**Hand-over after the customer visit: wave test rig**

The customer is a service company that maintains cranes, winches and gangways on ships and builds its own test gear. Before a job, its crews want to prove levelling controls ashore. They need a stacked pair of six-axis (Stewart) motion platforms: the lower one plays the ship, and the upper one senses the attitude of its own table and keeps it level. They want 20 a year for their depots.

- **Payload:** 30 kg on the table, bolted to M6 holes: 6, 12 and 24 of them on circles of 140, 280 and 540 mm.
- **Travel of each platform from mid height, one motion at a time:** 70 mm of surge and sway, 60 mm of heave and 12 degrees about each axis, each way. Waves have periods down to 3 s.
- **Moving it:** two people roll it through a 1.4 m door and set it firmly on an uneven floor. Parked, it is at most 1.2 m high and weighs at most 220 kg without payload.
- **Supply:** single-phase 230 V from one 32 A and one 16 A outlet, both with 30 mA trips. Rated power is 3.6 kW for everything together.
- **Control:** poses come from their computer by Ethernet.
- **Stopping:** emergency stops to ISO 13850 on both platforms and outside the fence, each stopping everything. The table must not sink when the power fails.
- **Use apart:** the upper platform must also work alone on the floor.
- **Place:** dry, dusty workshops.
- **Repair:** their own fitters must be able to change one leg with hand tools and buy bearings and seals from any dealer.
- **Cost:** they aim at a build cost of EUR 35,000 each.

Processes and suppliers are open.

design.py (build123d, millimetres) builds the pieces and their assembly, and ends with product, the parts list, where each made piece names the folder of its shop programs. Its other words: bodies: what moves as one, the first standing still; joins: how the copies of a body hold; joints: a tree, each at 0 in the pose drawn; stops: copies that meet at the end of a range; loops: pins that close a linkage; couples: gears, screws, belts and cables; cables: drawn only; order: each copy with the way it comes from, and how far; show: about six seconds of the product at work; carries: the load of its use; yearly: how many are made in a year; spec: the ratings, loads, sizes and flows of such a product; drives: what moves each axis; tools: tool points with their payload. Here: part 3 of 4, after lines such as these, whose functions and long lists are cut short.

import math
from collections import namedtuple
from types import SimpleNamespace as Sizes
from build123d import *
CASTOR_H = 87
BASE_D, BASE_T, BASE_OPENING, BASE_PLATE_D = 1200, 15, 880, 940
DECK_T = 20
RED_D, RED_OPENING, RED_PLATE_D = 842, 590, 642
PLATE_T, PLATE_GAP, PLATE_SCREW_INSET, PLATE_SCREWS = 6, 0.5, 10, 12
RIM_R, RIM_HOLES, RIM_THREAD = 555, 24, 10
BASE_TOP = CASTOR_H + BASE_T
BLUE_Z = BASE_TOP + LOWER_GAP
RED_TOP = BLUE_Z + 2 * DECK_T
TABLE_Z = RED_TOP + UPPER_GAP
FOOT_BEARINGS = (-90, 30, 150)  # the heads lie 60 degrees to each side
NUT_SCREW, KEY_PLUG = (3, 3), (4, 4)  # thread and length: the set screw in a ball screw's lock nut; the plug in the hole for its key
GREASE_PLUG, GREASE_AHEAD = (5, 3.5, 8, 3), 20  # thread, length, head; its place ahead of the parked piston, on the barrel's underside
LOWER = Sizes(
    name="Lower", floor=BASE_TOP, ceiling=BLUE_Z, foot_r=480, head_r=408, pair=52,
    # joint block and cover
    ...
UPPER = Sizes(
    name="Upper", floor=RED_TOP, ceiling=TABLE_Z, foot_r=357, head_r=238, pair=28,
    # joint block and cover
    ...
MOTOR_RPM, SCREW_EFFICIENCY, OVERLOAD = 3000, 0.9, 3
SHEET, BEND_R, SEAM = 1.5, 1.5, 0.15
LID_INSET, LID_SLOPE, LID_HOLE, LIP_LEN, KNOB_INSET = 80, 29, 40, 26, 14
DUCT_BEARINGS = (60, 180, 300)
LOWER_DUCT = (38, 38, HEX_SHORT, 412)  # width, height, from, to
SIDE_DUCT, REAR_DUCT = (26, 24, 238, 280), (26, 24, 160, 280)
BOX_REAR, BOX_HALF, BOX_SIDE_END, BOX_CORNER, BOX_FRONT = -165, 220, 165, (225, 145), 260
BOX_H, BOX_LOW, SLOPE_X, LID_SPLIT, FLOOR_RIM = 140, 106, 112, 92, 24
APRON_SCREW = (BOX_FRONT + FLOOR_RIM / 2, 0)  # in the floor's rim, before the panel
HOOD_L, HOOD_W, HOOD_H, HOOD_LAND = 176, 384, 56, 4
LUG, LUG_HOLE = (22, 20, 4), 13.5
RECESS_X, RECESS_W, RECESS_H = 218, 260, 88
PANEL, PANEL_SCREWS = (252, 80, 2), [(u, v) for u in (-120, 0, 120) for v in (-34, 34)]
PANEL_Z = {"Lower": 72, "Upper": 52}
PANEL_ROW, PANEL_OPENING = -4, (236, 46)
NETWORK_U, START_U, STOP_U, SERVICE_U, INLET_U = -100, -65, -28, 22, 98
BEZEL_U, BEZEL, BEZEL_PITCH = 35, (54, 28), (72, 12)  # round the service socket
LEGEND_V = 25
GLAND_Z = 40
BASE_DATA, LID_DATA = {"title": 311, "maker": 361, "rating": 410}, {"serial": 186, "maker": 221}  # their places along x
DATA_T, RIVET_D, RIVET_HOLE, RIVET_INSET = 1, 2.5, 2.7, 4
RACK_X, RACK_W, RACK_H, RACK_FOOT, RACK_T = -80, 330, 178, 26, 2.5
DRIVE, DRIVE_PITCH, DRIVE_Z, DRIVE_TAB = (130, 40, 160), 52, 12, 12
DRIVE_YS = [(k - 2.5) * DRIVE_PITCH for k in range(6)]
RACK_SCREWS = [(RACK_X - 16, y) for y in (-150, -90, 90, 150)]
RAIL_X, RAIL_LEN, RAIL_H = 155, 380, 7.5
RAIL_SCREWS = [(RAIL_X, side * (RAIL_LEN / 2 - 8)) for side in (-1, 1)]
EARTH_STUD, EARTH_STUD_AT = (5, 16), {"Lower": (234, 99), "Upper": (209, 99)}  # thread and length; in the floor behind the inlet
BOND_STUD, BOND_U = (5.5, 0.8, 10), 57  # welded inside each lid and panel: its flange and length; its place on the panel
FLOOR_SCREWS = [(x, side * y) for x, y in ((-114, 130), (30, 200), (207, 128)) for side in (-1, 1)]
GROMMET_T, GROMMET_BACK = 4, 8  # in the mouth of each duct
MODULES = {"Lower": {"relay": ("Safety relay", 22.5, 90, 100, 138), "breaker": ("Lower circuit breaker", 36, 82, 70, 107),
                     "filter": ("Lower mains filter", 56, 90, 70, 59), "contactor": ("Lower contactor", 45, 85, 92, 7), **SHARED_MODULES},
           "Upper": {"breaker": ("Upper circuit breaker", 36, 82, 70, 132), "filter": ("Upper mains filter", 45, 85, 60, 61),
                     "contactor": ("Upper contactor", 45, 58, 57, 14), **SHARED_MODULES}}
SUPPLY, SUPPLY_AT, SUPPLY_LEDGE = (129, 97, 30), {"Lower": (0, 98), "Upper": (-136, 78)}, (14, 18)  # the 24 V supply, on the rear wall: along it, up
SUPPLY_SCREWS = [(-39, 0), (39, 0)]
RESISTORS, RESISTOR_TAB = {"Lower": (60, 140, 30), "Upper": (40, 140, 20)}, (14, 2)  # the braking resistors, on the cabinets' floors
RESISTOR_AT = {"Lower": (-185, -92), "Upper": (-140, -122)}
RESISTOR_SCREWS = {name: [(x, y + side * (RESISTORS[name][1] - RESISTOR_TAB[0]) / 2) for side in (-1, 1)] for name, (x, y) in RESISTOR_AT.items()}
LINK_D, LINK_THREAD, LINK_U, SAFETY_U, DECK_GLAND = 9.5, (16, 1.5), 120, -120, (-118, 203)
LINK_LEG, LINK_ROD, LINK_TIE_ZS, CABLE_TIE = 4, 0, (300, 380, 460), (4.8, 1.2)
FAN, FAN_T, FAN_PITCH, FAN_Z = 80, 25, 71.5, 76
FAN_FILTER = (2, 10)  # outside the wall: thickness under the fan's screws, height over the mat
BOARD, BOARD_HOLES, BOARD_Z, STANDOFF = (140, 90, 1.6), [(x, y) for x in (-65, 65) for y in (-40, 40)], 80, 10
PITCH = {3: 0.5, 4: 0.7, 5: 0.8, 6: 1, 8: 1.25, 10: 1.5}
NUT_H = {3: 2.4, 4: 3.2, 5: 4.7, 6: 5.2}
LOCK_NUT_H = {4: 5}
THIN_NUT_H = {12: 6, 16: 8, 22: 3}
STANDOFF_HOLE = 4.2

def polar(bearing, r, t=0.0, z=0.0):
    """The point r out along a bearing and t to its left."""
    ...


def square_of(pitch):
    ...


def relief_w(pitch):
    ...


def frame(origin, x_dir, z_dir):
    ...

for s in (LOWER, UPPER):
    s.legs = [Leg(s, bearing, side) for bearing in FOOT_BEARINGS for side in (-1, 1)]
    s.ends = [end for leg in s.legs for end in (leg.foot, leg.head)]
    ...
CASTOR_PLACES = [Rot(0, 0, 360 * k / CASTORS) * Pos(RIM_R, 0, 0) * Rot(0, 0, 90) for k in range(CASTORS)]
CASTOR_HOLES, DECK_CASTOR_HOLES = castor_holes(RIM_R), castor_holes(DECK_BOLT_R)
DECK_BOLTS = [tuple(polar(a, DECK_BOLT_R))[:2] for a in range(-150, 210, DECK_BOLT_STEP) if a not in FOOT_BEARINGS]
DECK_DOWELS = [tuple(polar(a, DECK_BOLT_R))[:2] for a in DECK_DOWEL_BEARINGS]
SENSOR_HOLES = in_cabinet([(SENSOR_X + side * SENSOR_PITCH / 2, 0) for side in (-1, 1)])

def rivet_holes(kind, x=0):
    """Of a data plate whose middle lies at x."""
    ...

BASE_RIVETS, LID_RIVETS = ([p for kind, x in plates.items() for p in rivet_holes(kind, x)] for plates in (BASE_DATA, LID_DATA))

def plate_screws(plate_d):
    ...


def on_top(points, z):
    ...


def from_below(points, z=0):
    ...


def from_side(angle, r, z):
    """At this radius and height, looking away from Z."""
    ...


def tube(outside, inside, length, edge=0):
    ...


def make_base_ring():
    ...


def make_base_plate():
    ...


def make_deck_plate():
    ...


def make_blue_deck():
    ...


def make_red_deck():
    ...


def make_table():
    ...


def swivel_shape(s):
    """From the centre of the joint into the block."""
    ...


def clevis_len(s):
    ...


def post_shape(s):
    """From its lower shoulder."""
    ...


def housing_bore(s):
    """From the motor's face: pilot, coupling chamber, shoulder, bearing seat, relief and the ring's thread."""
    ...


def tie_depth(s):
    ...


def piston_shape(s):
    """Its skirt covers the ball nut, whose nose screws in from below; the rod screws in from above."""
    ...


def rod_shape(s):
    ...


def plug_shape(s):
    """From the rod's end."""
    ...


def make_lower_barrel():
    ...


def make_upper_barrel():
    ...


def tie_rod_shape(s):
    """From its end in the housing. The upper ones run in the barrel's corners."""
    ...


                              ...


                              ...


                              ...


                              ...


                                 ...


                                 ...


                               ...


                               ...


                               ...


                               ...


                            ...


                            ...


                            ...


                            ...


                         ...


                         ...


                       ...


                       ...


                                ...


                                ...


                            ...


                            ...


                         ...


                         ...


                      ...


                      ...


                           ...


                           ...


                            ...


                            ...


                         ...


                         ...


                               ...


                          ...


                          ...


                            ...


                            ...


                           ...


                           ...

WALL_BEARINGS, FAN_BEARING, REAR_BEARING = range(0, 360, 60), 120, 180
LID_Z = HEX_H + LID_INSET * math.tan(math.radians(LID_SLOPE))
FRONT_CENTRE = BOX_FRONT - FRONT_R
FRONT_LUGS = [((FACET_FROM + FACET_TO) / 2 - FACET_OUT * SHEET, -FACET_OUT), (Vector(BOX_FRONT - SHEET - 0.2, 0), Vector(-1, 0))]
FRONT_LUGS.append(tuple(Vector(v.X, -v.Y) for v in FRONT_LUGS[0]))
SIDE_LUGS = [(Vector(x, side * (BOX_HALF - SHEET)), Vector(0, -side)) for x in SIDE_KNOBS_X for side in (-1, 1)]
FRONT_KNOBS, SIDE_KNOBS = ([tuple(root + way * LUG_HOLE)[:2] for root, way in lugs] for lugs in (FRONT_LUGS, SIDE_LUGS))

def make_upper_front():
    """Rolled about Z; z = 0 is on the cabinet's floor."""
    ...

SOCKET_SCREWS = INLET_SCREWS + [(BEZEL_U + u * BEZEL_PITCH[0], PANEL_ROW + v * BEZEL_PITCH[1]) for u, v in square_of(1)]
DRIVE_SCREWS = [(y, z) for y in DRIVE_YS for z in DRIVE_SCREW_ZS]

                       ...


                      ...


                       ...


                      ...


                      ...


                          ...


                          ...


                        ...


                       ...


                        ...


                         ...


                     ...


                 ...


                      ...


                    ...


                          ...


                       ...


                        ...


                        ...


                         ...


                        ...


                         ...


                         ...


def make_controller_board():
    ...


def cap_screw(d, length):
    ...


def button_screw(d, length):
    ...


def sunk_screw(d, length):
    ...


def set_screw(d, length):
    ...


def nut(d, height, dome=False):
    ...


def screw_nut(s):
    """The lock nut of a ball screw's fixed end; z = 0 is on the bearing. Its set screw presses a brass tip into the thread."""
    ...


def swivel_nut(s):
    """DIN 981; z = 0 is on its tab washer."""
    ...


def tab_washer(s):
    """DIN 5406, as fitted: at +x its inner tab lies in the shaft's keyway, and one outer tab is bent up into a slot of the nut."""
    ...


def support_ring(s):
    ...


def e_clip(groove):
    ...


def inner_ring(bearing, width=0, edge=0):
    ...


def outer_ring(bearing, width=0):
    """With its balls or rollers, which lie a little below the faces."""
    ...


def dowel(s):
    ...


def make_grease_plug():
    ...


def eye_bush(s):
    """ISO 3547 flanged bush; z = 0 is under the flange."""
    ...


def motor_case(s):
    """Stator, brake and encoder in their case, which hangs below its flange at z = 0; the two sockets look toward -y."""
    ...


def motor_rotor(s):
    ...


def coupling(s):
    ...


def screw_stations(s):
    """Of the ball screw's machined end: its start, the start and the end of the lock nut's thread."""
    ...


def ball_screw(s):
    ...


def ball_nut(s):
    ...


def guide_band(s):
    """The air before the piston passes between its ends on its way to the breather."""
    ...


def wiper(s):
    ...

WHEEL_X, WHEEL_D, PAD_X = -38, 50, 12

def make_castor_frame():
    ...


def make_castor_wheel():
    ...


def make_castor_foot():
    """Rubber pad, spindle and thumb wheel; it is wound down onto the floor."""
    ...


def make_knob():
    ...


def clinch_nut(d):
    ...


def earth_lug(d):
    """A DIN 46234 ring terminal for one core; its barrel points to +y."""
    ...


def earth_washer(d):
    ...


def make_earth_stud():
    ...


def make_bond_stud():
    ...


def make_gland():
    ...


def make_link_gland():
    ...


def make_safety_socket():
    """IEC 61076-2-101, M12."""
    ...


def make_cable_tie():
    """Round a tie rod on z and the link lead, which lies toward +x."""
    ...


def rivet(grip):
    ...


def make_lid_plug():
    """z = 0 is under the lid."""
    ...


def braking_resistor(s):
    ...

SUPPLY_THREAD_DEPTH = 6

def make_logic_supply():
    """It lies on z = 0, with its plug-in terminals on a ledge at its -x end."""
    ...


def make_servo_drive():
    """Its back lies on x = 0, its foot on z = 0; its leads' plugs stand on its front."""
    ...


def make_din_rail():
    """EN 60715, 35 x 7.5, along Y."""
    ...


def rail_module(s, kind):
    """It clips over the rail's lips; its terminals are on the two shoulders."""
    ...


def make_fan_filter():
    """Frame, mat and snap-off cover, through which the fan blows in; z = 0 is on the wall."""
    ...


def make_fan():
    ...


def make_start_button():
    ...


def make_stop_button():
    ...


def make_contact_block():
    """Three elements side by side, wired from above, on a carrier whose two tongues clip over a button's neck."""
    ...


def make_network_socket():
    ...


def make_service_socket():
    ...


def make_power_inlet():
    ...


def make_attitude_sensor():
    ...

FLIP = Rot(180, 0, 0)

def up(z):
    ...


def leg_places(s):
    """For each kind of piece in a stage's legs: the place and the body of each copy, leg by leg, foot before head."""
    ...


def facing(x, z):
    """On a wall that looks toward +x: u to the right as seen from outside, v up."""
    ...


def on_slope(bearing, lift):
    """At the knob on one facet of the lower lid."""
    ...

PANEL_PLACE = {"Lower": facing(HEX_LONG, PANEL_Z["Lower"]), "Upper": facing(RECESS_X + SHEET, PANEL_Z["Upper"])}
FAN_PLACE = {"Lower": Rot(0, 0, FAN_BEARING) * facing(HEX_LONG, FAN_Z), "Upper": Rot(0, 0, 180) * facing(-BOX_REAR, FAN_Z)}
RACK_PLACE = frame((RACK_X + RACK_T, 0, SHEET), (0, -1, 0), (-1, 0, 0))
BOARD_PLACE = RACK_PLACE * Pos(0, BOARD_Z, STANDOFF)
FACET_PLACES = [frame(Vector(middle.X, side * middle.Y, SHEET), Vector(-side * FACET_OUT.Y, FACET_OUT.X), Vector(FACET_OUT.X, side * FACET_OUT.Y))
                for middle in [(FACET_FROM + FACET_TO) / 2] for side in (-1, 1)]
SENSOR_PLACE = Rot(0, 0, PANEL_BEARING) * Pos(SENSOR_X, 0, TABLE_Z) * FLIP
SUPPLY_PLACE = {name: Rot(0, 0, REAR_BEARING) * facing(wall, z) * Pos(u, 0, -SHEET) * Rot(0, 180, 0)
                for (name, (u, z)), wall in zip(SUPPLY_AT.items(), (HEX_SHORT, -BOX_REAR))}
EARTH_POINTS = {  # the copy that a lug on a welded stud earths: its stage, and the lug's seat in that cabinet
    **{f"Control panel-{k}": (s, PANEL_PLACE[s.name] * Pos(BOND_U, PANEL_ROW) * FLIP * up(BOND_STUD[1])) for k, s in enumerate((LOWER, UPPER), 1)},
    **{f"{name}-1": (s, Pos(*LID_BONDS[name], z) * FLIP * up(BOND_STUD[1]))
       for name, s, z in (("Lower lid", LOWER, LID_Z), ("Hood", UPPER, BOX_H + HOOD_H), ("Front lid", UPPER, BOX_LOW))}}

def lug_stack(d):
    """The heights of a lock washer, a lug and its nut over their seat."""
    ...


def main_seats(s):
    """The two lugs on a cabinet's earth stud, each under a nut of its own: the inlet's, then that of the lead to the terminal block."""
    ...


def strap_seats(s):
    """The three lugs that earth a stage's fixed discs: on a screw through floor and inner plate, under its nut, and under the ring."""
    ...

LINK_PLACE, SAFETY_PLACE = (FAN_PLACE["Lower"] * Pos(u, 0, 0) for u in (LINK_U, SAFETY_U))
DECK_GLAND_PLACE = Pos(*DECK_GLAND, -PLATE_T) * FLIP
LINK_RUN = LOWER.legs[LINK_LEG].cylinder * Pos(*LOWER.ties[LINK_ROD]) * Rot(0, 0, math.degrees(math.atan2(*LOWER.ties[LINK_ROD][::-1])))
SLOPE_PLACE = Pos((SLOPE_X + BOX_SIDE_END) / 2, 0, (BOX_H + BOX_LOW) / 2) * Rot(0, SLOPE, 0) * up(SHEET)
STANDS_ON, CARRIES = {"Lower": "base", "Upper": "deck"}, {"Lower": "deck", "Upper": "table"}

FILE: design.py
def frame_places():
    """The same for the discs, the cabinets and what is in them."""
    found = {}

    def put(kind, body, base, *places):
        found.setdefault(kind, []).extend((base * place, body) for place in places)
    here = Location()
    put("Base ring", "base", here, up(CASTOR_H))
    put("Base plate", "base", here, up(BASE_TOP - PLATE_T))
    put("Rim plug", "base", here, Pos(polar(FOOT_BEARINGS[0], RIM_R, 0, BASE_TOP)))
    put("Castor frame", "base", here, *CASTOR_PLACES)
    put("Castor wheel", "base", here, *[p * Pos(WHEEL_X, 0, WHEEL_D / 2) * Rot(90, 0, 0) for p in CASTOR_PLACES])
    put("Castor foot", "base", here, *[p * Pos(PAD_X, 0, 0) for p in CASTOR_PLACES])
    put("Castor screw", "base", here, *from_below(CASTOR_HOLES, CASTOR_H - 5))
    put("Blue deck", "deck", here, up(BLUE_Z))
    put("Red deck", "deck", here, up(BLUE_Z + DECK_T))
    put("Deck plate", "deck", here, up(RED_TOP - PLATE_T))
    put("Deck bolt", "deck", here, *on_top(DECK_BOLTS, RED_TOP))
    put("Deck dowel", "deck", here, *on_top(DECK_DOWELS, BLUE_Z + DECK_T - LOWER.dowel[2]))
    put("Table", "table", here, up(TABLE_Z))
    put("Attitude sensor", "table", SENSOR_PLACE, here)
    put("Sensor screw", "table", here, *from_below(SENSOR_HOLES, TABLE_Z - 3))
    for s, plate_d in ((LOWER, BASE_PLATE_D), (UPPER, RED_PLATE_D)):
        body, box = STANDS_ON[s.name], s.cabinet
        put("Plate screw", body, here, *on_top(plate_screws(plate_d), s.floor))
        put("Floor screw, thread lock", body, box, *on_top(FLOOR_SCREWS, SHEET), *on_top(RAIL_SCREWS, SHEET + 1))
        put(f"{s.name} grommet", body, box, *[Rot(0, 0, a) * facing((LOWER_DUCT if s is LOWER else SIDE_DUCT)[3] - GROMMET_BACK, 0) for a in DUCT_BEARINGS])
        put("Earth stud", body, box, Pos(*EARTH_STUD_AT[s.name]))
        for kind, z in zip(("lock washer", "lug", "nut"), lug_stack(EARTH_STUD[0])):
            put(f"Main earth {kind}", body, box, *[seat * up(z) for seat in main_seats(s)])
        put("Drive rack", body, box, RACK_PLACE)
        put("Rack screw", body, box, *on_top(RACK_SCREWS, SHEET + RACK_T))
        put(f"{s.name} servo drive", body, box, *[Pos(RACK_X + RACK_T, y, SHEET + DRIVE_Z) for y in DRIVE_YS])
        put("Drive screw", body, box * RACK_PLACE, *from_below(DRIVE_SCREWS, -4))
        put("Rack nut", body, box * RACK_PLACE, *on_top(DRIVE_SCREWS, RACK_T))
        put("Standoff", body, box * BOARD_PLACE, *on_top(BOARD_HOLES, -STANDOFF))
        put("Controller board", body, box, BOARD_PLACE)
        put("Board screw", body, box * BOARD_PLACE, *on_top(BOARD_HOLES, BOARD[2]))
        put("DIN rail", body, box, Pos(RAIL_X, 0, SHEET))
        for name, *_, y in MODULES[s.name].values():
            put(name, body, box, Pos(RAIL_X, y, SHEET))
        put("Logic power supply", body, box, SUPPLY_PLACE[s.name])
        put("Supply screw", body, box * SUPPLY_PLACE[s.name], *from_below(SUPPLY_SCREWS, -SHEET))
        put("Braking resistor" if s is LOWER else "Upper braking resistor", body, box, Pos(*RESISTOR_AT[s.name], SHEET))
        put("Resistor screw", body, box, *on_top(RESISTOR_SCREWS[s.name], SHEET + RESISTOR_TAB[1]))
        put("Fan", body, box * FAN_PLACE[s.name], up(-SHEET) * FLIP)
        put("Fan filter", body, box * FAN_PLACE[s.name], here)
        put("Fan screw", body, box * FAN_PLACE[s.name], *on_top(square_of(FAN_PITCH), FAN_FILTER[0]))
        put("Fan nut", body, box * FAN_PLACE[s.name], *from_below(square_of(FAN_PITCH), -SHEET - FAN_T))
        panel = box * PANEL_PLACE[s.name]
        put("Control panel", body, panel, here)
        put("Panel screw", body, panel, *on_top(PANEL_SCREWS, PANEL[2]))
        put("Panel clinch nut", body, panel, *from_below(PANEL_SCREWS, -SHEET))
        put("Socket screw", body, panel, *on_top(SOCKET_SCREWS, PANEL[2] + 2))
        put("Socket nut", body, panel, *[place * Rot(0, 0, 30) for place in from_below(SOCKET_SCREWS)])
        for name, u in (("Network socket", NETWORK_U), ("Start button", START_U), ("Emergency stop button", STOP_U), ("Service socket", SERVICE_U), ("Power inlet", INLET_U)):
            put(name, body, panel, Pos(u, PANEL_ROW, PANEL[2]))
        for name, u in (("Start contact block", START_U), ("Stop contact block", STOP_U)):
            put(name, body, panel, Pos(u, PANEL_ROW, PANEL[2]))
        put("Legend plate", body, panel, *on_top([(u, LEGEND_V) for u in (NETWORK_U, START_U, STOP_U, BEZEL_U, INLET_U)], PANEL[2]))
        put("Panel nut", body, panel, *from_below([(u, PANEL_ROW) for u in (NETWORK_U, START_U, STOP_U)]))
    for s, place in EARTH_POINTS.values():
        body, seat = STANDS_ON[s.name], s.cabinet * place
        put("Bond stud", body, seat, up(-BOND_STUD[1]))
        for kind, z in zip(("lock washer", "lug", "nut"), lug_stack(4)):
            put(f"Earth {kind}", body, seat, up(z))
    for s in (LOWER, UPPER):
        for seat, fastener in zip(strap_seats(s), ("Bond screw", "Earth nut", "Strap screw")):
            for name, z in zip(("Earth lock washer", "Earth lug", fastener), lug_stack(4)):
                put(name, STANDS_ON[s.name], s.cabinet * seat, up(z))
    box = LOWER.cabinet
    put("Lower tray", "base", box, here)
    put("Lower lid", "base", box, up(LID_Z))
    put("Lower duct", "base", box, *[Rot(0, 0, a) * Pos(LOWER_DUCT[2], 0, LOWER_DUCT[1] - SHEET) for a in DUCT_BEARINGS])
    put("Clinch nut", "base", box, *[on_slope(a, -SHEET) * FLIP for a in WALL_BEARINGS])
    put("Knob", "base", box, *[on_slope(a, SHEET) for a in WALL_BEARINGS])
    put("Lid plug", "base", box, up(LID_Z))
    for kind, x in BASE_DATA.items():
        put(f"{kind.title()} plate", "base", box, Pos(x, 0, 0))
    put("Base rivet", "base", box, *on_top(BASE_RIVETS, DATA_T))
    put("Link gland", "base", box, LINK_PLACE)
    put("Safety socket", "base", box, SAFETY_PLACE)
    put("Link nut", "base", box, *[place * up(-SHEET) * FLIP for place in (LINK_PLACE, SAFETY_PLACE)])
    put("Cable tie", f"lower {LINK_LEG + 1} cylinder", LINK_RUN, *map(up, LINK_TIE_ZS))
    box = UPPER.cabinet
    put("Link gland", "deck", box, DECK_GLAND_PLACE)
    put("Upper floor", "deck", box, here)
    put("Apron screw", "deck", box, Pos(*APRON_SCREW, SHEET))
    put("Upper wall", "deck", box, facing(BOX_REAR, SHEET))
    put("Upper facet", "deck", box, *[p * up(-SHEET) for p in FACET_PLACES])
    put("Upper front", "deck", box, Pos(FRONT_CENTRE, 0, SHEET))
    put("Panel recess", "deck", box, facing(RECESS_X, PANEL_Z["Upper"]))
    put("Side duct", "deck", box, *[Rot(0, 0, a) * Pos(SIDE_DUCT[2], 0, SIDE_DUCT[1]) for a in DUCT_BEARINGS if a != 180])
    put("Rear duct", "deck", box, Rot(0, 0, 180) * Pos(REAR_DUCT[2], 0, REAR_DUCT[1]))
    put("Lid lug", "deck", box, *[frame(root + Vector(0, 0, top - LUG[2]), way, (0, 0, 1)) for lugs, top in ((SIDE_LUGS, BOX_H), (FRONT_LUGS, BOX_LOW)) for root, way in lugs])
    put("Gland", "deck", box, *[p * Pos(0, GLAND_Z - SHEET, 0) for p in FACET_PLACES])
    put("Gland nut", "deck", box, *[p * Pos(0, GLAND_Z - SHEET, -SHEET) * FLIP for p in FACET_PLACES])
    put("Rear lid", "deck", box, up(BOX_H))
    put("Hood", "deck", box, up(BOX_H + HOOD_H))
    put("Front lid", "deck", box, up(BOX_LOW))
    put("Knob", "deck", box, *on_top(SIDE_KNOBS, BOX_H + SHEET), *on_top(FRONT_KNOBS, BOX_LOW + SHEET))
    put("Slope plate", "deck", box, SLOPE_PLACE)
    for kind, x in LID_DATA.items():
        put(f"{kind.title()} plate", "deck", box, Pos(x, 0, BOX_LOW + SHEET))
    put("Lid rivet", "deck", box, *on_top(LID_RIVETS, BOX_LOW + SHEET + DATA_T), *[SLOPE_PLACE * p for p in on_top(rivet_holes("slope"), DATA_T)])
    return found


PLACES = {**frame_places(), **leg_places(LOWER), **leg_places(UPPER)}


def placed(name, piece):
    return [place * piece for place, _ in PLACES[name]]


if __name__ == "__main__":
    assembly = Compound(children=[
        *placed("Base ring", make_base_ring()),  # Base ring
        *placed("Base plate", make_base_plate()),  # Base plate
        *placed("Rim plug", button_screw(RIM_THREAD, 12)),  # Rim plug
        *placed("Castor frame", make_castor_frame()),  # Castor frame
        *placed("Castor wheel", make_castor_wheel()),  # Castor wheel
        *placed("Castor foot", make_castor_foot()),  # Castor foot
        *placed("Castor screw", cap_screw(6, 16)),  # Castor screw
        *placed("Blue deck", make_blue_deck()),  # Blue deck
        *placed("Red deck", make_red_deck()),  # Red deck
        *placed("Deck plate", make_deck_plate()),  # Deck plate
        *placed("Deck bolt", cap_screw(6, 35)),  # Deck bolt
        *placed("Deck dowel", dowel(LOWER)),  # Deck dowel
        *placed("Table", make_table()),  # Table
        *placed("Attitude sensor", make_attitude_sensor()),  # Attitude sensor
        *placed("Sensor screw", cap_screw(4, 10)),  # Sensor screw
        *placed("Plate screw", sunk_screw(4, 12)),  # Plate screw
        *placed("Floor screw, thread lock", button_screw(4, 8)),  # Floor screw, thread lock
        *placed("Lower grommet", make_lower_grommet()),  # Lower grommet
        *placed("Earth stud", make_earth_stud()),  # Earth stud
        *placed("Main earth lock washer", earth_washer(EARTH_STUD[0])),  # Main earth lock washer
        *placed("Main earth lug", earth_lug(EARTH_STUD[0])),  # Main earth lug
        *placed("Main earth nut", nut(EARTH_STUD[0], NUT_H[EARTH_STUD[0]])),  # Main earth nut
        *placed("Drive rack", make_drive_rack()),  # Drive rack
        *placed("Rack screw", cap_screw(4, 10)),  # Rack screw
        *placed("Lower servo drive", make_servo_drive()),  # Lower servo drive
        *placed("Drive screw", cap_screw(4, 10)),  # Drive screw
        *placed("Rack nut", clinch_nut(4)),  # Rack nut
        *placed("Standoff", tube(STANDOFF_HOLE, 3, STANDOFF)),  # Standoff
        *placed("Controller board", make_controller_board()),  # Controller board
        *placed("Board screw", button_screw(3, 6)),  # Board screw
        *placed("DIN rail", make_din_rail()),  # DIN rail
        *placed("Safety relay", rail_module(LOWER, "relay")),  # Safety relay
        *placed("Lower circuit breaker", rail_module(LOWER, "breaker")),  # Lower circuit breaker
        *placed("Lower mains filter", rail_module(LOWER, "filter")),  # Lower mains filter

        *placed("Lower contactor", rail_module(LOWER, "contactor")),  # Lower contactor
        *placed("Link terminals", rail_module(UPPER, "link")),  # Link terminals
        *placed("Upper circuit breaker", rail_module(UPPER, "breaker")),  # Upper circuit breaker
        *placed("Upper mains filter", rail_module(UPPER, "filter")),  # Upper mains filter
        *placed("Upper contactor", rail_module(UPPER, "contactor")),  # Upper contactor
        *placed("Terminal block", rail_module(LOWER, "terminals")),  # Terminal block
        *placed("Logic power supply", make_logic_supply()),  # Logic power supply
        *placed("Supply screw", button_screw(3, 6)),  # Supply screw
        *placed("Braking resistor", braking_resistor(LOWER)),  # Braking resistor
        *placed("Upper braking resistor", braking_resistor(UPPER)),  # Upper braking resistor
        *placed("Resistor screw", cap_screw(4, 10)),  # Resistor screw
        *placed("Safety socket", make_safety_socket()),  # Safety socket
        *placed("Link gland", make_link_gland()),  # Link gland
        *placed("Link nut", nut(LINK_THREAD[0], THIN_NUT_H[LINK_THREAD[0]])),  # Link nut
        *placed("Cable tie", make_cable_tie()),  # Cable tie
        *placed("Fan", make_fan()),  # Fan
        *placed("Fan filter", make_fan_filter()),  # Fan filter
        *placed("Fan screw", button_screw(4, 35)),  # Fan screw
        *placed("Fan nut", nut(4, LOCK_NUT_H[4])),  # Fan nut
        *placed("Control panel", make_control_panel()),  # Control panel
        *placed("Panel screw", button_screw(3, 6)),  # Panel screw
        *placed("Panel clinch nut", clinch_nut(3)),  # Panel clinch nut
        *placed("Socket screw", button_screw(3, 8)),  # Socket screw
        *placed("Socket nut", nut(3, NUT_H[3])),  # Socket nut
        *placed("Network socket", make_network_socket()),  # Network socket
        *placed("Start button", make_start_button()),  # Start button
        *placed("Emergency stop button", make_stop_button()),  # Emergency stop button
        *placed("Start contact block", make_contact_block()),  # Start contact block
        *placed("Stop contact block", make_contact_block()),  # Stop contact block
        *placed("Service socket", make_service_socket()),  # Service socket
        *placed("Power inlet", make_power_inlet()),  # Power inlet
        *placed("Panel nut", nut(22, THIN_NUT_H[22])),  # Panel nut
        *placed("Legend plate", make_legend_plate()),  # Legend plate
        *placed("Upper grommet", make_upper_grommet()),  # Upper grommet
        *placed("Upper servo drive", make_servo_drive()),  # Upper servo drive
        *placed("Earth lock washer", earth_washer(4)),  # Earth lock washer
        *placed("Earth lug", earth_lug(4)),  # Earth lug
        *placed("Earth nut", nut(4, NUT_H[4])),  # Earth nut
        *placed("Bond stud", make_bond_stud()),  # Bond stud
        *placed("Bond screw", cap_screw(4, 16)),  # Bond screw
        *placed("Strap screw", cap_screw(4, 10)),  # Strap screw
        *placed("Lower tray", make_lower_tray()),  # Lower tray
        *placed("Lower lid", make_lower_lid()),  # Lower lid
        *placed("Lid plug", make_lid_plug()),  # Lid plug
        *placed("Lower duct", make_lower_duct()),  # Lower duct
        *placed("Clinch nut", clinch_nut(4)),  # Clinch nut
        *placed("Knob", make_knob()),  # Knob
        *placed("Title plate", make_title_plate()),  # Title plate
        *placed("Maker plate", make_maker_plate()),  # Maker plate
        *placed("Rating plate", make_rating_plate()),  # Rating plate
        *placed("Base rivet", rivet(DATA_T + PLATE_T)),  # Base rivet
        *placed("Upper floor", make_upper_floor()),  # Upper floor
        *placed("Apron screw", button_screw(4, 8)),  # Apron screw
        *placed("Upper wall", make_upper_wall()),  # Upper wall
        *placed("Upper facet", make_upper_facet()),  # Upper facet
        *placed("Upper front", make_upper_front()),  # Upper front
        *placed("Panel recess", make_panel_recess()),  # Panel recess
        *placed("Side duct", make_side_duct()),  # Side duct
        *placed("Rear duct", make_rear_duct()),  # Rear duct
        *placed("Lid lug", make_lid_lug()),  # Lid lug
        *placed("Gland", make_gland()),  # Gland
        *placed("Gland nut", nut(12, THIN_NUT_H[12])),  # Gland nut
        *placed("Rear lid", make_rear_lid()),  # Rear lid
        *placed("Hood", make_hood()),  # Hood
        *placed("Front lid", make_front_lid()),  # Front lid
        *placed("Slope plate", make_slope_plate()),  # Slope plate
        *placed("Serial plate", make_serial_plate()),  # Serial plate
        *placed("Lid rivet", rivet(DATA_T + SHEET)),  # Lid rivet
        *placed("Lower joint block", make_lower_joint_block()),  # Lower joint block
        *placed("Lower block screw", cap_screw(LOWER.bolt, LOWER.bolt_len)),  # Lower block screw
        *placed("Lower block dowel", dowel(LOWER)),  # Lower block dowel
        *placed("Lower block cover", make_lower_block_cover()),  # Lower block cover
        *placed("Lower cover screw", sunk_screw(LOWER.cover_screw, LOWER.cover_screw_len)),  # Lower cover screw
        *placed("Lower bearing spacer", make_lower_bearing_spacer()),  # Lower bearing spacer
        *placed("Lower swivel bearing outer ring", outer_ring(LOWER.swivel_bearing, LOWER.ring_widths[1])),  # Lower swivel bearing outer ring
        *placed("Lower swivel bearing inner ring", inner_ring(LOWER.swivel_bearing, LOWER.ring_widths[0], LOWER.bearing_edge)),  # Lower swivel bearing inner ring
        *placed("Lower inner spacer", make_lower_inner_spacer()),  # Lower inner spacer
        *placed("Lower swivel shaft", make_lower_swivel_shaft()),  # Lower swivel shaft
        *placed("Lower tab washer", tab_washer(LOWER)),  # Lower tab washer
        *placed("Lower swivel nut", swivel_nut(LOWER)),  # Lower swivel nut
        *placed("Lower eye bush", eye_bush(LOWER)),  # Lower eye bush
        *placed("Lower cross pin", make_lower_cross_pin()),  # Lower cross pin
        *placed("Lower pin clip", e_clip(LOWER.pin_clip)),  # Lower pin clip
        *placed("Lower foot fork", make_lower_foot_fork()),  # Lower foot fork
        *placed("Lower post", make_lower_post()),  # Lower post
        *placed("Lower post nut", nut(LOWER.post_thread, NUT_H[LOWER.post_thread])),  # Lower post nut
        *placed("Lower motor", motor_case(LOWER)),  # Lower motor
        *placed("Lower motor screw", cap_screw(LOWER.motor_screw, LOWER.motor_screw_len)),  # Lower motor screw
        *placed("Lower drive housing", make_lower_drive_housing()),  # Lower drive housing
        *placed("Lower access plug", set_screw(LOWER.access, LOWER.access)),  # Lower access plug
        *placed("Lower screw bearing outer ring", outer_ring(LOWER.screw_bearing)),  # Lower screw bearing outer ring
        *placed("Lower lock ring", make_lower_lock_ring()),  # Lower lock ring
        *placed("Lower buffer", make_lower_buffer()),  # Lower buffer
        *placed("Lower barrel", make_lower_barrel()),  # Lower barrel
        *placed("Lower grease plug", make_grease_plug()),  # Lower grease plug
        *placed("Lower front cap", make_lower_front_cap()),  # Lower front cap
        *placed("Lower rod bush", make_lower_rod_bush()),  # Lower rod bush
        *placed("Lower wiper", wiper(LOWER)),  # Lower wiper
        *placed("Lower tie rod", make_lower_tie_rod()),  # Lower tie rod
        *placed("Lower tie nut", nut(LOWER.tie, 0.8 * LOWER.tie, dome=True)),  # Lower tie nut
        *placed("Lower motor rotor", motor_rotor(LOWER)),  # Lower motor rotor
        *placed("Lower coupling", coupling(LOWER)),  # Lower coupling
        *placed("Lower ball screw", ball_screw(LOWER)),  # Lower ball screw
        *placed("Lower screw nut", screw_nut(LOWER)),  # Lower screw nut
        *placed("Lower nut set screw", set_screw(*NUT_SCREW)),  # Lower nut set screw
        *placed("Lower key plug", set_screw(*KEY_PLUG)),  # Lower key plug
        *placed("Lower screw bearing inner ring", inner_ring(LOWER.screw_bearing)),  # Lower screw bearing inner ring
        *placed("Lower tip guide", make_lower_tip_guide()),  # Lower tip guide
        *placed("Lower tip clip", e_clip(LOWER.tip_clip)),  # Lower tip clip
        *placed("Lower ball nut", ball_nut(LOWER)),  # Lower ball nut
        *placed("Lower piston", make_lower_piston()),  # Lower piston
        *placed("Lower piston screw", set_screw(*LOWER.piston_screw[:2])),  # Lower piston screw
        *placed("Lower guide band", guide_band(LOWER)),  # Lower guide band
        *placed("Lower rod", make_lower_rod()),  # Lower rod
        *placed("Lower rod plug", make_lower_rod_plug()),  # Lower rod plug
        *placed("Lower clevis nut", nut(LOWER.stud[0], LOWER.clevis_nut[1])),  # Lower clevis nut
        *placed("Lower clevis", make_lower_clevis()),  # Lower clevis
        *placed("Upper joint block", make_upper_joint_block()),  # Upper joint block
        *placed("Upper block screw", cap_screw(UPPER.bolt, UPPER.bolt_len)),  # Upper block screw
        *placed("Upper block dowel", dowel(UPPER)),  # Upper block dowel
        *placed("Upper block cover", make_upper_block_cover()),  # Upper block cover
        *placed("Upper cover screw", sunk_screw(UPPER.cover_screw, UPPER.cover_screw_len)),  # Upper cover screw
        *placed("Upper bearing spacer", make_upper_bearing_spacer()),  # Upper bearing spacer
        *placed("Upper swivel bearing outer ring", outer_ring(UPPER.swivel_bearing, UPPER.ring_widths[1])),  # Upper swivel bearing outer ring
        *placed("Upper swivel bearing inner ring", inner_ring(UPPER.swivel_bearing, UPPER.ring_widths[0], UPPER.bearing_edge)),  # Upper swivel bearing inner ring
        *placed("Upper inner spacer", make_upper_inner_spacer()),  # Upper inner spacer
        *placed("Upper swivel shaft", make_upper_swivel_shaft()),  # Upper swivel shaft
        *placed("Upper support ring", support_ring(UPPER)),  # Upper support ring
        *placed("Upper tab washer", tab_washer(UPPER)),  # Upper tab washer
        *placed("Upper swivel nut", swivel_nut(UPPER)),  # Upper swivel nut
        *placed("Upper eye bush", eye_bush(UPPER)),  # Upper eye bush
        *placed("Upper cross pin", make_upper_cross_pin()),  # Upper cross pin
        *placed("Upper pin clip", e_clip(UPPER.pin_clip)),  # Upper pin clip
        *placed("Upper foot fork", make_upper_foot_fork()),  # Upper foot fork
        *placed("Upper post", make_upper_post()),  # Upper post
        *placed("Upper post nut", nut(UPPER.post_thread, NUT_H[UPPER.post_thread])),  # Upper post nut
        *placed("Upper motor", motor_case(UPPER)),  # Upper motor
        *placed("Upper motor screw", cap_screw(UPPER.motor_screw, UPPER.motor_screw_len)),  # Upper motor screw
        *placed("Upper drive housing", make_upper_drive_housing()),  # Upper drive housing
        *placed("Upper access plug", set_screw(UPPER.access, UPPER.access)),  # Upper access plug
        *placed("Upper screw bearing outer ring", outer_ring(UPPER.screw_bearing)),  # Upper screw bearing outer ring
        *placed("Upper lock ring", make_upper_lock_ring()),  # Upper lock ring
        *placed("Upper buffer", make_upper_buffer()),  # Upper buffer
        *placed("Upper barrel", make_upper_barrel()),  # Upper barrel
        *placed("Upper grease plug", make_grease_plug()),  # Upper grease plug
        *placed("Upper front cap", make_upper_front_cap()),  # Upper front cap
        *placed("Upper rod bush", make_upper_rod_bush()),  # Upper rod bush
        *placed("Upper wiper", wiper(UPPER)),  # Upper wiper
        *placed("Upper tie rod", make_upper_tie_rod()),  # Upper tie rod
        *placed("Upper tie nut", nut(UPPER.tie, NUT_H[UPPER.tie])),  # Upper tie nut
        *placed("Upper motor rotor", motor_rotor(UPPER)),  # Upper motor rotor
        *placed("Upper coupling", coupling(UPPER)),  # Upper coupling
        *placed("Upper ball screw", ball_screw(UPPER)),  # Upper ball screw
        *placed("Upper screw collar", make_upper_screw_collar()),  # Upper screw collar
        *placed("Upper screw nut", screw_nut(UPPER)),  # Upper screw nut
        *placed("Upper nut set screw", set_screw(*NUT_SCREW)),  # Upper nut set screw
        *placed("Upper key plug", set_screw(*KEY_PLUG)),  # Upper key plug
        *placed("Upper screw bearing inner ring", inner_ring(UPPER.screw_bearing)),  # Upper screw bearing inner ring
        *placed("Upper tip guide", make_upper_tip_guide()),  # Upper tip guide
        *placed("Upper tip clip", e_clip(UPPER.tip_clip)),  # Upper tip clip
        *placed("Upper ball nut", ball_nut(UPPER)),  # Upper ball nut
        *placed("Upper piston", make_upper_piston()),  # Upper piston
        *placed("Upper piston screw", set_screw(*UPPER.piston_screw[:2])),  # Upper piston screw
        *placed("Upper guide band", guide_band(UPPER)),  # Upper guide band
        *placed("Upper rod", make_upper_rod()),  # Upper rod
        *placed("Upper rod plug", make_upper_rod_plug()),  # Upper rod plug
        *placed("Upper clevis nut", nut(UPPER.stud[0], UPPER.clevis_nut[1])),  # Upper clevis nut
        *placed("Upper clevis", make_upper_clevis()),  # Upper clevis
    ])


# ================================================================ the product
ALU, SHEET_STEEL = "aluminium 6061-T6", "steel DC01"
RED, BLUE, WHITE = "#d0122c paint", "#23428f paint", "#f1f0ec paint"
BRIGHT, BLACK = "aluminium", "black anodised"


def made(name, material, finish, **more):
    return {name: {"folder": name.lower().replace(" ", "_"), "material": material, "finish": finish, **more}}


def bought(name, what, **more):
    return {name: {"bought": what, **more}}


def thread(male, d, pitch, z0, z1, x=0, y=0):
    return {"male": male, "d": d, "pitch": pitch, "from": [x, y, z0], "to": [x, y, z1]}


def leg_pieces(s):
    n, low = s.name, s is LOWER
    metal, steel = (BRIGHT, "zinc steel") if low else (BLACK, "blackened steel")
    # At peak thrust the swivel's front bearing carries 8.3 kN (upper: 2.2), at its pressure centre; the static ratings are 18.6 and 3 kN.
    swivel = "{} {} x {} x {}".format("taper roller bearing 30203" if low else "sealed angular contact ball bearing 7001 A", *s.swivel_bearing)
    thrust = "angular contact ball bearing {} {} x {} x {}".format("7201" if low else "708", *s.screw_bearing)
    motor = f"AC servo motor {s.motor_w} frame 230 V {s.watts} W {s.torque} N m {MOTOR_RPM} rpm, with battery-less 17 bit multi-turn absolute encoder and 24 V brake {s.brake} N m"
    screw = f"rolled ball screw {s.screw_d} x {s.lead}, C7, ends machined, nut with spanner slot and threaded nose M{s.nose[0]} x {s.nose[1]}"
    post_start, tie, post_top = post_shape(s).start, s.housing_len - tie_depth(s), s.housing_z - s.post_z
    pitch, (nose, nose_pitch, nose_len), (plug, plug_pitch, plug_len) = PITCH[s.post_thread], s.nose, s.plug_thread
    rod_len, top, shaft = s.rod_end_z - s.rod_z, s.housing_len + s.spigot_len, swivel_shape(s).outside
    tie_len, tie_pitch = tie_rod_shape(s).outside[0].to, PITCH[s.tie]
    skirt, nut_thread, relief, _ = piston_shape(s).inside
    nut_side = {"male": False, "d": NUT_SCREW[0], "pitch": PITCH[NUT_SCREW[0]], "from": [s.screw_nut[0] / 2, 0, s.nut_screw_z], "to": [s.nut / 2, 0, s.nut_screw_z]}
    return {
        **made(f"{n} joint block", ALU, metal),
        **made(f"{n} block cover", ALU, metal),
        **made(f"{n} bearing spacer", ALU, BRIGHT),
        **made(f"{n} inner spacer", "stainless steel 303", "stainless steel"),
        **made(f"{n} swivel shaft", "alloy steel 42CrMo4", steel, threads=[thread(True, *s.swivel_nut, shaft[-1].to, shaft[-2].to)]),
        **made(f"{n} cross pin", "stainless steel 420", "stainless steel"),
        **made(f"{n} foot fork", ALU, metal),
        **made(f"{n} clevis", "steel C45", steel, threads=[thread(False, *s.stud, -clevis_len(s), -s.clevis_throat)]),
        **made(f"{n} post", "stainless steel 303", "stainless steel", threads=[
            thread(True, s.post_thread, pitch, post_start, -relief_w(pitch)), thread(True, s.post_thread, pitch, post_top + s.stud_len, post_top + relief_w(pitch))]),
        **made(f"{n} drive housing", ALU, BLACK, threads=[
            thread(False, s.ring_thread, 1, top, housing_bore(s)[-2].to), *[thread(False, s.post_thread, pitch, 0, s.stud_len + 1, *p) for p in s.posts],
            *[thread(False, s.tie, PITCH[s.tie], s.housing_len, tie, *p) for p in s.ties]]),
        **made(f"{n} lock ring", "steel C45", "blackened steel", threads=[thread(True, s.ring_thread, 1, 0, s.buffer_z - s.ring_z)]),
        **made(f"{n} buffer", "rubber NBR", "black rubber"),
        **made(f"{n} grommet", "rubber EPDM", "black rubber"),
        **made(f"{n} barrel", "aluminium 6063-T6", BRIGHT),
        **made(f"{n} front cap", ALU, BLACK),
        **made(f"{n} rod bush", "phosphor bronze", "bronze"),
        **made(f"{n} tip guide", "acetal (POM)", "white plastic"),
        **made(f"{n} piston", ALU, BRIGHT, threads=[
            thread(False, nose, nose_pitch, skirt.to, nut_thread.to), thread(False, s.rod_thread, nose_pitch, s.piston_len, relief.to)]),
        **made(f"{n} rod", "steel C45", "chrome", threads=[
            thread(True, s.rod_thread, nose_pitch, 0, rod_shape(s).outside[0].to), thread(False, plug, plug_pitch, rod_len, rod_len - plug_len - 1)]),
        **made(f"{n} rod plug", "alloy steel 42CrMo4", steel, threads=[
            thread(True, plug, plug_pitch, -plug_len, -relief_w(plug_pitch)), thread(True, *s.stud, s.stud_end_z - s.rod_end_z, plug_shape(s).outside[-2].to)]),
        **made(f"{n} tie rod", "stainless steel 303", "stainless steel", threads=[
            thread(True, s.tie, tie_pitch, 0, s.tie_thread), thread(True, s.tie, tie_pitch, tie_len, tie_len - s.tie_thread)]),
        **bought(f"{n} tie nut", f"{'DIN1587' if low else 'ISO4032'} M{s.tie}", finish=steel),
        **bought(f"{n} block screw", f"ISO4762 M{s.bolt}x{s.bolt_len}", finish="blackened steel"),
        **bought(f"{n} cover screw", f"ISO10642 M{s.cover_screw}x{s.cover_screw_len}", finish=steel),
        **bought(f"{n} block dowel", "ISO2338 {}x{}".format(*s.dowel)),
        **bought(f"{n} swivel bearing outer ring", swivel, finish="steel", grams=48 if low else 14),
        **bought(f"{n} swivel bearing inner ring", swivel, finish="steel", grams=30 if low else 7),
        **bought(f"{n} swivel nut", "slotted lock nut DIN 981 KM{}, M{} x {}".format(s.km_size, *s.swivel_nut), finish="steel", grams=13 if low else 4,
                 threads=[thread(False, *s.swivel_nut, 0, s.km[2])]),
        **bought(f"{n} tab washer", f"tab lock washer DIN 5406 MB{s.km_size}", material=SHEET_STEEL, finish="steel", grams=3 if low else 1.3),
        **bought(f"{n} eye bush", f"flanged plain bush ISO 3547 {s.pin_d} x {s.bush_d} x {s.bush_len}, PTFE on bronze", material="phosphor bronze", finish="bronze", grams=3 if low else 1),
        **bought(f"{n} pin clip", f"DIN6799 {s.pin_clip}"),
        **bought(f"{n} post nut", f"ISO4032 M{s.post_thread}"),
        **bought(f"{n} motor", motor, finish="black paint", grams=s.motor_grams[0]),
        **bought(f"{n} motor rotor", motor, finish="steel", grams=s.motor_grams[1]),
        **bought(f"{n} motor screw", f"ISO4762 M{s.motor_screw}x{s.motor_screw_len}", finish="blackened steel"),
        **bought(f"{n} access plug", f"flush breather plug M{s.access} with sintered filter", finish=steel, grams=2 if low else 1,
                 threads=[thread(True, s.access, PITCH[s.access], 0, -s.access)]),
        **bought(f"{n} grease plug", f"blanking plug M{GREASE_PLUG[0]} with sealing ring, for the grease port", finish=steel, grams=1.5,
                 threads=[thread(True, GREASE_PLUG[0], PITCH[GREASE_PLUG[0]], 0, -GREASE_PLUG[1])]),
        **bought(f"{n} piston screw", "ISO4026 M{}x{}".format(*s.piston_screw), finish="blackened steel"),
        **bought(f"{n} screw bearing outer ring", thrust, finish="steel", grams=26 if low else 8),
        **bought(f"{n} screw bearing inner ring", thrust, finish="steel", grams=11 if low else 4),
        **bought(f"{n} wiper", f"rod wiper {s.rod_d} x {s.gland_d} x {s.wiper_t}", material="rubber NBR", finish="black rubber", grams=3 if low else 1),
        **bought(f"{n} coupling", f"clamp disc coupling {s.coupling[0]} x {s.coupling[1]}, bores {s.motor_shaft[0]} and {s.journal_d}", finish=BRIGHT, grams=55 if low else 17),
        **bought(f"{n} ball screw", screw, finish="steel", grams=390 if low else 100, threads=[thread(True, s.nut, 1, *screw_stations(s)[1:])]),
        **bought(f"{n} ball nut", screw, finish="steel", grams=160 if low else 50, threads=[thread(True, nose, nose_pitch, s.ball_nut[1] + nose_len, s.ball_nut[1])]),
        **bought(f"{n} screw nut", "ball screw bearing lock nut M{} x 1, hexagon {} x {}, tapped M{} for its locking screw".format(s.nut, *s.screw_nut, NUT_SCREW[0]),
                 material="steel C45", finish="blackened steel", grams=11 if low else 6, threads=[thread(False, s.nut, 1, 0, s.screw_nut[1]), nut_side]),
        **bought(f"{n} nut set screw", "ISO4026 M{}x{} with brass tip".format(*NUT_SCREW), finish="blackened steel"),
        **bought(f"{n} key plug", "ISO4026 M{}x{}".format(*KEY_PLUG), finish="blackened steel"),
        **bought(f"{n} tip clip", f"DIN6799 {s.tip_clip}"),
        **bought(f"{n} guide band", f"PTFE guide band {s.band[1]} x {s.band[0]}, cut from the roll", material="PTFE", finish="brown plastic", grams=8 if low else 3, flexible=True),
        **bought(f"{n} clevis nut", f"{s.clevis_nut[0]} M{s.stud[0]}x{s.stud[1]}", finish=steel),
        **bought(f"{n} servo drive", f"EtherCAT servo drive 230 V {s.watts} W, {2.8 if low else 1.1} A rated, {9 if low else 3.5} A peak, with brake output, braking chopper, DC link plug and two-channel safe torque off", finish="dark grey plastic", grams=800),
    }


CASTOR = "levelling castor with 50 wheel and wind-down foot, 250 kg"
BUTTON_THREAD = [thread(True, 22, 1, 0, -12)]
PIECES = {
    **made("Base ring", ALU, RED), **made("Base plate", ALU, RED), **made("Blue deck", ALU, BLUE),
    **made("Red deck", ALU, RED), **made("Deck plate", ALU, RED), **made("Table", ALU, BLUE),
    **{k: v for name in ("Lower tray", "Lower lid", "Lower duct", "Upper floor", "Upper wall", "Upper facet", "Upper front", "Panel recess", "Side duct",
                         "Rear duct", "Lid lug", "Rear lid", "Hood", "Front lid", "Control panel") for k, v in made(name, SHEET_STEEL, WHITE).items()},
    **made("Drive rack", "galvanised steel DX51D", "zinc steel"),
    **{k: v for name in ("Title plate", "Maker plate", "Rating plate", "Slope plate") for k, v in made(name, "stainless steel 304", "stainless steel").items()},
    **made("Controller board", "FR4", "green plastic"),
    **bought("Rim plug", f"ISO7380 M{RIM_THREAD}x12", finish="blackened steel"),
    **bought("Castor frame", CASTOR, finish="#ece6d6 paint", grams=420),
    **bought("Castor wheel", CASTOR, finish="black plastic", grams=50),
    **bought("Castor foot", CASTOR, finish="black rubber", grams=130),
    **bought("Castor screw", "ISO4762 M6x16"),
    **bought("Deck bolt", "ISO4762 M6x35", finish="stainless steel"), **bought("Deck dowel", "ISO2338 {}x{}".format(*LOWER.dowel)),
    **bought("Plate screw", "ISO10642 M4x12", finish="stainless steel"),
    **bought("Floor screw, thread lock", "ISO7380 M4x8"), **bought("Fan screw", "ISO7380 M4x35"), **bought("Fan nut", "ISO10511 M4"),
    **bought("Rack screw", "ISO4762 M4x10"), **bought("Sensor screw", "ISO4762 M4x10"), **bought("Drive screw", "ISO4762 M4x10"),
    **bought("Board screw", "ISO7380 M3x6"), **bought("Panel screw", "ISO7380 M3x6", finish="stainless steel"),
    **bought("Socket screw", "ISO7380 M3x8"), **bought("Socket nut", "ISO4032 M3"),
    **bought("Standoff", f"STANDOFF M3x{STANDOFF}"), **bought("Clinch nut", "CLINCH M4"), **bought("Rack nut", "CLINCH M4"), **bought("Panel clinch nut", "CLINCH M3"),
    **bought("Earth stud", "STUD M{}x{}".format(*EARTH_STUD)), **bought("Main earth nut", "ISO4032 M5"), **bought("Earth nut", "ISO4032 M4"),
    **bought("Supply screw", "ISO7380 M3x6"), **bought("Apron screw", "ISO7380 M4x8"),
    **bought("Bond stud", f"weld stud ISO 13918 PT M4 x {BOND_STUD[2]}", material="mild steel S235", finish="copper", grams=1,
             threads=[thread(True, 4, PITCH[4], BOND_STUD[2], BOND_STUD[1])]),
    **bought("Earth lock washer", "serrated lock washer DIN 6798 A 4.3", material="spring steel", finish="zinc steel", grams=0.2),
    **bought("Main earth lock washer", "serrated lock washer DIN 6798 A 5.3", material="spring steel", finish="zinc steel", grams=0.3),
    **bought("Earth lug", "ring terminal DIN 46234 M4, for one core of 4 to 6 mm2", material="copper", finish="tin", grams=1.4),
    **bought("Main earth lug", "ring terminal DIN 46234 M5, for one core of 4 to 6 mm2", material="copper", finish="tin", grams=1.6),
    **bought("Gland", "GLAND M12", finish="black plastic"), **bought("Gland nut", "ISO4035 M12x1.5"),  # the second is spare, for the payload's lead; its blank is left out
    **bought("Knob", "star knob 20 with stud M4 x 10", finish="black plastic", grams=5, threads=[thread(True, 4, 0.7, 0, -10)]),
    **bought("Attitude sensor", "gyroscopic attitude sensor (IMU) 24 V 0.5 W, RS-485", finish=BLACK, grams=60),
    **bought("DIN rail", f"DIN rail EN 60715 35 x 7.5, {RAIL_LEN} long", material="galvanised steel DX51D", finish="zinc steel", grams=110),
    **bought("Lower circuit breaker", "two-pole circuit breaker 230 V C25 A with 30 mA residual current trip, for DIN rail", finish="white plastic", grams=250),
    **bought("Upper circuit breaker", "two-pole circuit breaker 230 V C16 A with 30 mA residual current trip, for DIN rail", finish="white plastic", grams=230),
    **bought("Lower mains filter", "low-leakage mains filter 230 V 40 A, for DIN rail", finish="aluminium", grams=600),
    **bought("Upper mains filter", "low-leakage mains filter 230 V 16 A, for DIN rail", finish="aluminium", grams=300),
    **bought("Lower contactor", "contactor 230 V 50 A (AC-1) with mirror contact, coil 24 V 2.4 W, for DIN rail", finish="light grey plastic", grams=520),
    **bought("Upper contactor", "miniature contactor 230 V 20 A (AC-1) with mirror contact, coil 24 V 2.4 W, for DIN rail", finish="light grey plastic", grams=230),
    **bought("Safety relay", "two-channel safety relay 24 V 2 W, four safety contacts 5 A, monitored reset, for DIN rail", finish="yellow plastic", grams=190),
    **bought("Link terminals", "terminal module 24 V 2 A, 16 ways, with fuse and screen clamp, for DIN rail", finish="grey plastic", grams=60),
    **bought("Terminal block", "terminal blocks 230 V 57 A, live, neutral and earth, with a fuse for each drive, for DIN rail", finish="grey plastic", grams=150),
    **bought("Logic power supply", "enclosed power supply 230 V to 24 V 4.5 A 108 W, {} x {} x {}, with plug-in terminals".format(*SUPPLY), finish="aluminium", grams=340,
             threads=[thread(False, 3, PITCH[3], 0, SUPPLY_THREAD_DEPTH, *p) for p in SUPPLY_SCREWS]),
    **bought("Braking resistor", "aluminium-housed braking resistor 50 ohm 150 W with thermal switch", finish="aluminium", grams=400),
    **bought("Upper braking resistor", "aluminium-housed braking resistor 100 ohm 80 W with thermal switch", finish="aluminium", grams=190),
    **bought("Resistor screw", "ISO4762 M4x10"), **bought("Strap screw", "ISO4762 M4x10"), **bought("Bond screw", "ISO4762 M4x16"),
    **bought("Safety socket", "M12 panel socket, eight pins, 24 V 2 A, thread M16 x 1.5", finish="nickel", grams=20, threads=[thread(True, *LINK_THREAD, 0, -12)]),
    **bought("Link gland", "GLAND M16", finish="black plastic"), **bought("Link nut", "ISO4035 M16x1.5"),
    **bought("Cable tie", f"cable tie {CABLE_TIE[0]} x {CABLE_TIE[1]}", material="PA6", finish="black plastic", grams=0.5, flexible=True),
    **bought("Lid plug", f"blanking grommet for a {LID_HOLE} hole", material="rubber EPDM", finish="black rubber", grams=8),
    **bought("Base rivet", f"RIVET {RIVET_D}x{DATA_T + PLATE_T}", finish=BRIGHT), **bought("Lid rivet", f"RIVET {RIVET_D}x{DATA_T + SHEET}", finish=BRIGHT),
    **bought("Fan", f"fan {FAN} x {FAN_T} 24 V 2 W", finish="black plastic", grams=85),
    **bought("Fan filter", f"filter guard for a fan of {FAN}, with snap-off cover and washable mat", finish="black plastic", grams=15),
    **bought("Network socket", "RJ45 feed-through panel socket M22", finish="black plastic", grams=20, threads=BUTTON_THREAD),
    **bought("Start button", "lit push button 22 mm 24 V 3 A, head for a clip-on contact block", finish="#12a070 plastic", grams=20, threads=BUTTON_THREAD),
    **bought("Emergency stop button", "emergency stop button 22 mm 24 V 3 A, head for a clip-on contact block", finish="#d8232a plastic", grams=35, threads=BUTTON_THREAD),
    **bought("Start contact block", "clip-on contact block 24 V 3 A, one closing contact and lamp", material="PA6", finish="dark grey plastic", grams=30),
    **bought("Stop contact block", "clip-on contact block 24 V 3 A, three opening contacts, self-monitoring", material="PA6", finish="dark grey plastic", grams=40),
    **bought("Panel nut", "panel nut M22 x 1", finish="zinc steel", grams=4, threads=[thread(False, 22, 1, 0, THIN_NUT_H[22])]),
    **bought("Service socket", "D-sub 9 panel socket in a bezel, RS-485", finish="white plastic", grams=18),
    **bought("Power inlet", "round three-pin power inlet, shell size 20, 230 V 25 A, cores to 4 mm2, square flange, for a screw-locked plug with cord grip",
             finish="zinc steel", grams=35),
    **leg_pieces(LOWER), **leg_pieces(UPPER),
    **made("Upper screw collar", "alloy steel 42CrMo4", "blackened steel"),
    **bought("Upper support ring", "support washer DIN 988 S {} x {} x {}".format(UPPER.swivel_nut[0], *UPPER.support_ring), material="spring steel", finish="steel", grams=1.1),
    **{k: v for name in ("Serial plate", "Legend plate") for k, v in made(name, "stainless steel 304", "stainless steel").items()},
}

BODIES = {"base": []}
for name, places in PLACES.items():
    for k, (_, body) in enumerate(places, 1):
        BODIES.setdefault(body, []).append(f"{name}-{k}")


def share(name, k=0, parts=1):
    """The copies of a piece that belong to the k-th of so many legs, ends or cabinets."""
    each = len(PLACES[name]) // parts
    return [f"{name}-{k * each + j + 1}" for j in range(each)]


def put(copies, way=None, travel=60, **more):
    step = {"put": copies if isinstance(copies, list) else [copies], **more}
    return step | {"from": tuple(way), "travel": travel} if way is not None else step


def put_by(copies, *moves):
    """By several straight moves, listed from its place outward."""
    return put(copies, path=[tuple(sum(moves[:k + 1], Vector())) for k in range(len(moves))])


# Medium thread lock goes on every thread but those of the knobs, the panel's fittings, the fans' lock nuts and the earth nuts, which have serrated washers.
JOINS, JOINTS, LOOPS, COUPLES, STOPS, DRIVES, ORDER = [], [], [], [], [], [], []
Z = Vector(0, 0, 1)


def hinge(name, on, moves, at, axis, limits=None):
    JOINTS.append({"name": name, "type": "hinge", "on": on, "moves": moves, "at": tuple(at), "axis": tuple(axis), **({"range": limits} if limits else {})})


def build_end(s, e):
    """A joint block with its bearings and swivel shaft, built aside."""
    def of(kind):
        return share(f"{s.name} {kind}", e, 12)
    end, (block,), (shaft,) = s.ends[e], of("joint block"), of("swivel shaft")
    bearings = list(zip(of("swivel bearing outer ring"), of("swivel bearing inner ring")))
    JOINS.extend([[bush, shaft, "press"] for bush in of("eye bush")] + [pair for outer, inner in bearings for pair in ([outer, block, "press"], [inner, shaft, "press"])])
    travel = s.block_len + 20
    washers = ["support ring", "tab washer"] if s.support_ring else ["tab washer"]  # once the nut is tight, a drift bends a tab into its slot
    ORDER.append({"group": f"{s.name} joint {e + 1}", "steps": [
        put(block), put(list(bearings[0]), end.axis, travel), put(of("bearing spacer"), end.axis, travel), put(shaft, -end.axis, travel),
        put(of("inner spacer"), end.axis, travel), put(list(bearings[1]), end.axis, travel), *[put(of(kind), end.axis, 30) for kind in washers],
        put(of("swivel nut"), end.axis, 30), put(of("block cover"), end.axis, 30), put(of("cover screw"), end.axis, 20),
        put(of("eye bush")[0], end.across, 20), put(of("eye bush")[1], -end.across, 20)]})


def build_cylinder(s, k):
    """One electric cylinder from its foot fork to its clevis, built aside."""
    def of(kind):
        return share(f"{s.name} {kind}", k, 6)

    def one(kind):
        return of(kind)[0]
    leg, tag = s.legs[k], f"{s.name} {k + 1}"
    w, across = leg.way, Plane(leg.cylinder)
    key_way = Plane(leg.cylinder * from_side(s.key_angle, 0, 0)).z_dir
    bearings, (rear, front) = list(zip(of("screw bearing outer ring"), of("screw bearing inner ring"))), of("buffer")
    JOINS.extend([pair for outer, inner in bearings for pair in ([outer, one("drive housing"), "press"], [inner, one("ball screw"), "press"])])
    JOINS.extend([[one("coupling"), one("motor rotor"), "clamp"], [one("coupling"), one("ball screw"), "clamp"], [rear, one("lock ring"), "glue"],
                  [front, one("front cap"), "glue"], [one("rod bush"), one("front cap"), "press"], [one("wiper"), one("front cap"), "press"]])  # the wiper is caught between bush and lip
    long = s.cap_top - s.housing_z
    screw = [one("ball screw"), one("ball nut")]
    if s.collar:
        ORDER.append({"group": f"{tag} screw", "steps": [put(screw), put(one("screw collar"), -w, 40)]})
    ORDER.extend([
        {"group": f"{tag} motor", "steps": [put([one("motor"), one("motor rotor")]), put(one("coupling"), w, 40)]},
        {"group": f"{tag} cap", "steps": [put(one("front cap")), put(one("wiper"), -w, 40), put(one("rod bush"), -w, 40), put(front, -w, 20)]},
        {"group": f"{tag} cylinder", "steps": [
            put(one("drive housing")), *[put(list(pair), w, 50) for pair in bearings], put(one("lock ring"), w, 30), put(rear, w, 20),
            put(f"@{tag} screw" if s.collar else screw, w, 80), put(one("screw nut"), -w, 70),
            put(one("nut set screw"), key_way, s.key_r), put(one("key plug"), key_way, 20), put(f"@{tag} motor", -w, 70), put(of("motor screw"), -w, s.motor_len),
            put(one("access plug"), across.y_dir, 20), put(one("piston"), w, long),
            put(one("piston screw"), Plane(leg.rod).y_dir, 20), put(one("guide band"), in_place="wound"),
            put(one("tip guide"), w, 30), put(one("tip clip"), -across.x_dir, 20), put(one("rod"), w, long), put(one("rod plug"), w, 30),
            put(one("barrel"), w, long + 40), put(f"@{tag} cap", w, 70), put(of("tie rod"), w, long), put(of("tie nut"), w, 20),
            put(one("grease plug"), -leg.foot.pin_way, 20), put(one("clevis nut"), w, 40), put(one("clevis"), w, 40),
            put(of("post"), -w, s.motor_len + 20), put(one("foot fork"), -w, 40), put(of("post nut"), -w, 20)]}])


def swing(end, free, sign=1):
    """A swivel's range: its leg lies down one way and stands up the other. sign: -1 where the leg carries the joint."""
    flat = sign * math.copysign(1, end.up.cross(end.fork).dot(end.axis))
    return sorted((-flat * free[0], flat * free[1]))


def link_leg(s, k):
    """Its joints: swivel and pin at the foot, the driven rod, which also twists, and pin and swivel at the head."""
    def one(kind, j=0):
        return share(f"{s.name} {kind}", k, 6)[j]
    leg, tag = s.legs[k], f"{s.name.lower()} {k + 1}"
    foot, head, travel = leg.foot, leg.head, [-s.overrun, s.stroke + s.overrun]
    hinge(f"{tag} foot swivel", STANDS_ON[s.name], f"{tag} foot swivel", foot.centre, foot.axis, swing(foot, s.foot_swing))
    hinge(f"{tag} foot pin", f"{tag} foot swivel", f"{tag} cylinder", foot.centre, foot.across, [-s.foot_tilt[0], s.foot_tilt[1]])
    # Nothing in the cylinder stops the rod from turning: its two universal joints do, and they ask less than this of it
    JOINTS.append({"name": f"{tag} leg", "type": "turn-slide", "on": f"{tag} cylinder", "moves": f"{tag} rod", "at": tuple(foot.centre), "axis": tuple(leg.way),
                   "range": {"slide": travel, "turn": [-40, 40]}})
    hinge(f"{tag} screw", f"{tag} cylinder", f"{tag} screw", foot.centre, leg.way)
    hinge(f"{tag} head pin", f"{tag} rod", f"{tag} head swivel", head.centre, head.across, [-s.head_tilt[1], s.head_tilt[0]])
    if k == 0:
        hinge(f"{tag} head swivel", f"{tag} head swivel", CARRIES[s.name], head.centre, head.axis, swing(head, s.head_swing, -1))
    else:
        for depth in (s.ring_widths[1] / 2, s.seat_len - s.ring_widths[1] / 2):  # the swivel's two bearings
            LOOPS.append({"between": [f"{tag} head swivel", CARRIES[s.name]], "at": tuple(head.centre + head.axis * (s.seat_z + depth)), "axis": tuple(head.axis)})
    COUPLES.append({"follows": f"{tag} screw", "drive": f"{tag} leg.slide", "ratio": -360 / s.lead, "between": [one("ball screw"), one("ball nut")], "unit": True})
    STOPS.extend({"joint": f"{tag} leg.slide", "at": at, "between": [one("piston"), one("buffer", j)]} for j, at in enumerate(travel))
    DRIVES.append({"joint": f"{tag} leg.slide", "by": [one("motor"), one("motor rotor")], "rated": s.thrust, "peak": OVERLOAD * s.thrust,
                   "speed": s.lead * MOTOR_RPM / 60, "brake": True})


def build_stage(s, fixed_disc, moving_disc):
    """The moving disc with its six legs hanging from it, built aside.
    It lies on trestles, and a jig keeps the legs in their places until the foot blocks are screwed down"""
    for k in range(6):
        build_end(s, 2 * k)
        build_end(s, 2 * k + 1)
        build_cylinder(s, k)
        link_leg(s, k)

    def pinned(e):
        end = s.ends[e]
        inward = (end.fork * end.fork.dot(end.axis) - end.axis).normalized()
        way_out = [end.pin_way * (s.fork_w + 4), *([inward * 200] if e % 2 == 0 else [])]
        return [put_by(share(f"{s.name} cross pin", e, 12), *way_out), put(share(f"{s.name} pin clip", e, 12), -end.fork, 20)]
    foot_dowels, head_dowels = ([c for e in range(first, 12, 2) for c in share(f"{s.name} block dowel", e, 12)] for first in (0, 1))
    JOINS.extend([[c, fixed_disc, "press"] for c in foot_dowels] + [[c, moving_disc, "press"] for c in head_dowels])
    steps = [put(moving_disc), put(head_dowels, -Z, 20)]
    if s is UPPER:
        steps += [put("Attitude sensor-1", -Z), put(share("Sensor screw"), -Z, 20)]
    for e in range(1, 12, 2):
        steps += [put(f"@{s.name} joint {e + 1}", -Z), put(share(f"{s.name} block screw", e, 12), -Z, 30)]
    for k, leg in enumerate(s.legs):
        steps += [put(f"@{s.name} {k + 1} cylinder", -leg.way), *pinned(2 * k + 1)]
    for e in range(0, 12, 2):
        steps += [put(f"@{s.name} joint {e + 1}", s.ends[e].axis), *pinned(e)]
    ORDER.append({"group": f"{s.name} stage", "steps": steps})
    return [put(foot_dowels, Z, 20), put(f"@{s.name} stage", Z, 300), put([c for e in range(0, 12, 2) for c in share(f"{s.name} block screw", e, 12)], Z, 30)]


def lug_on(k, fastener, *moves):
    return [put_by(copy, *moves) for copy in (f"Earth lock washer-{k}", f"Earth lug-{k}", fastener)]
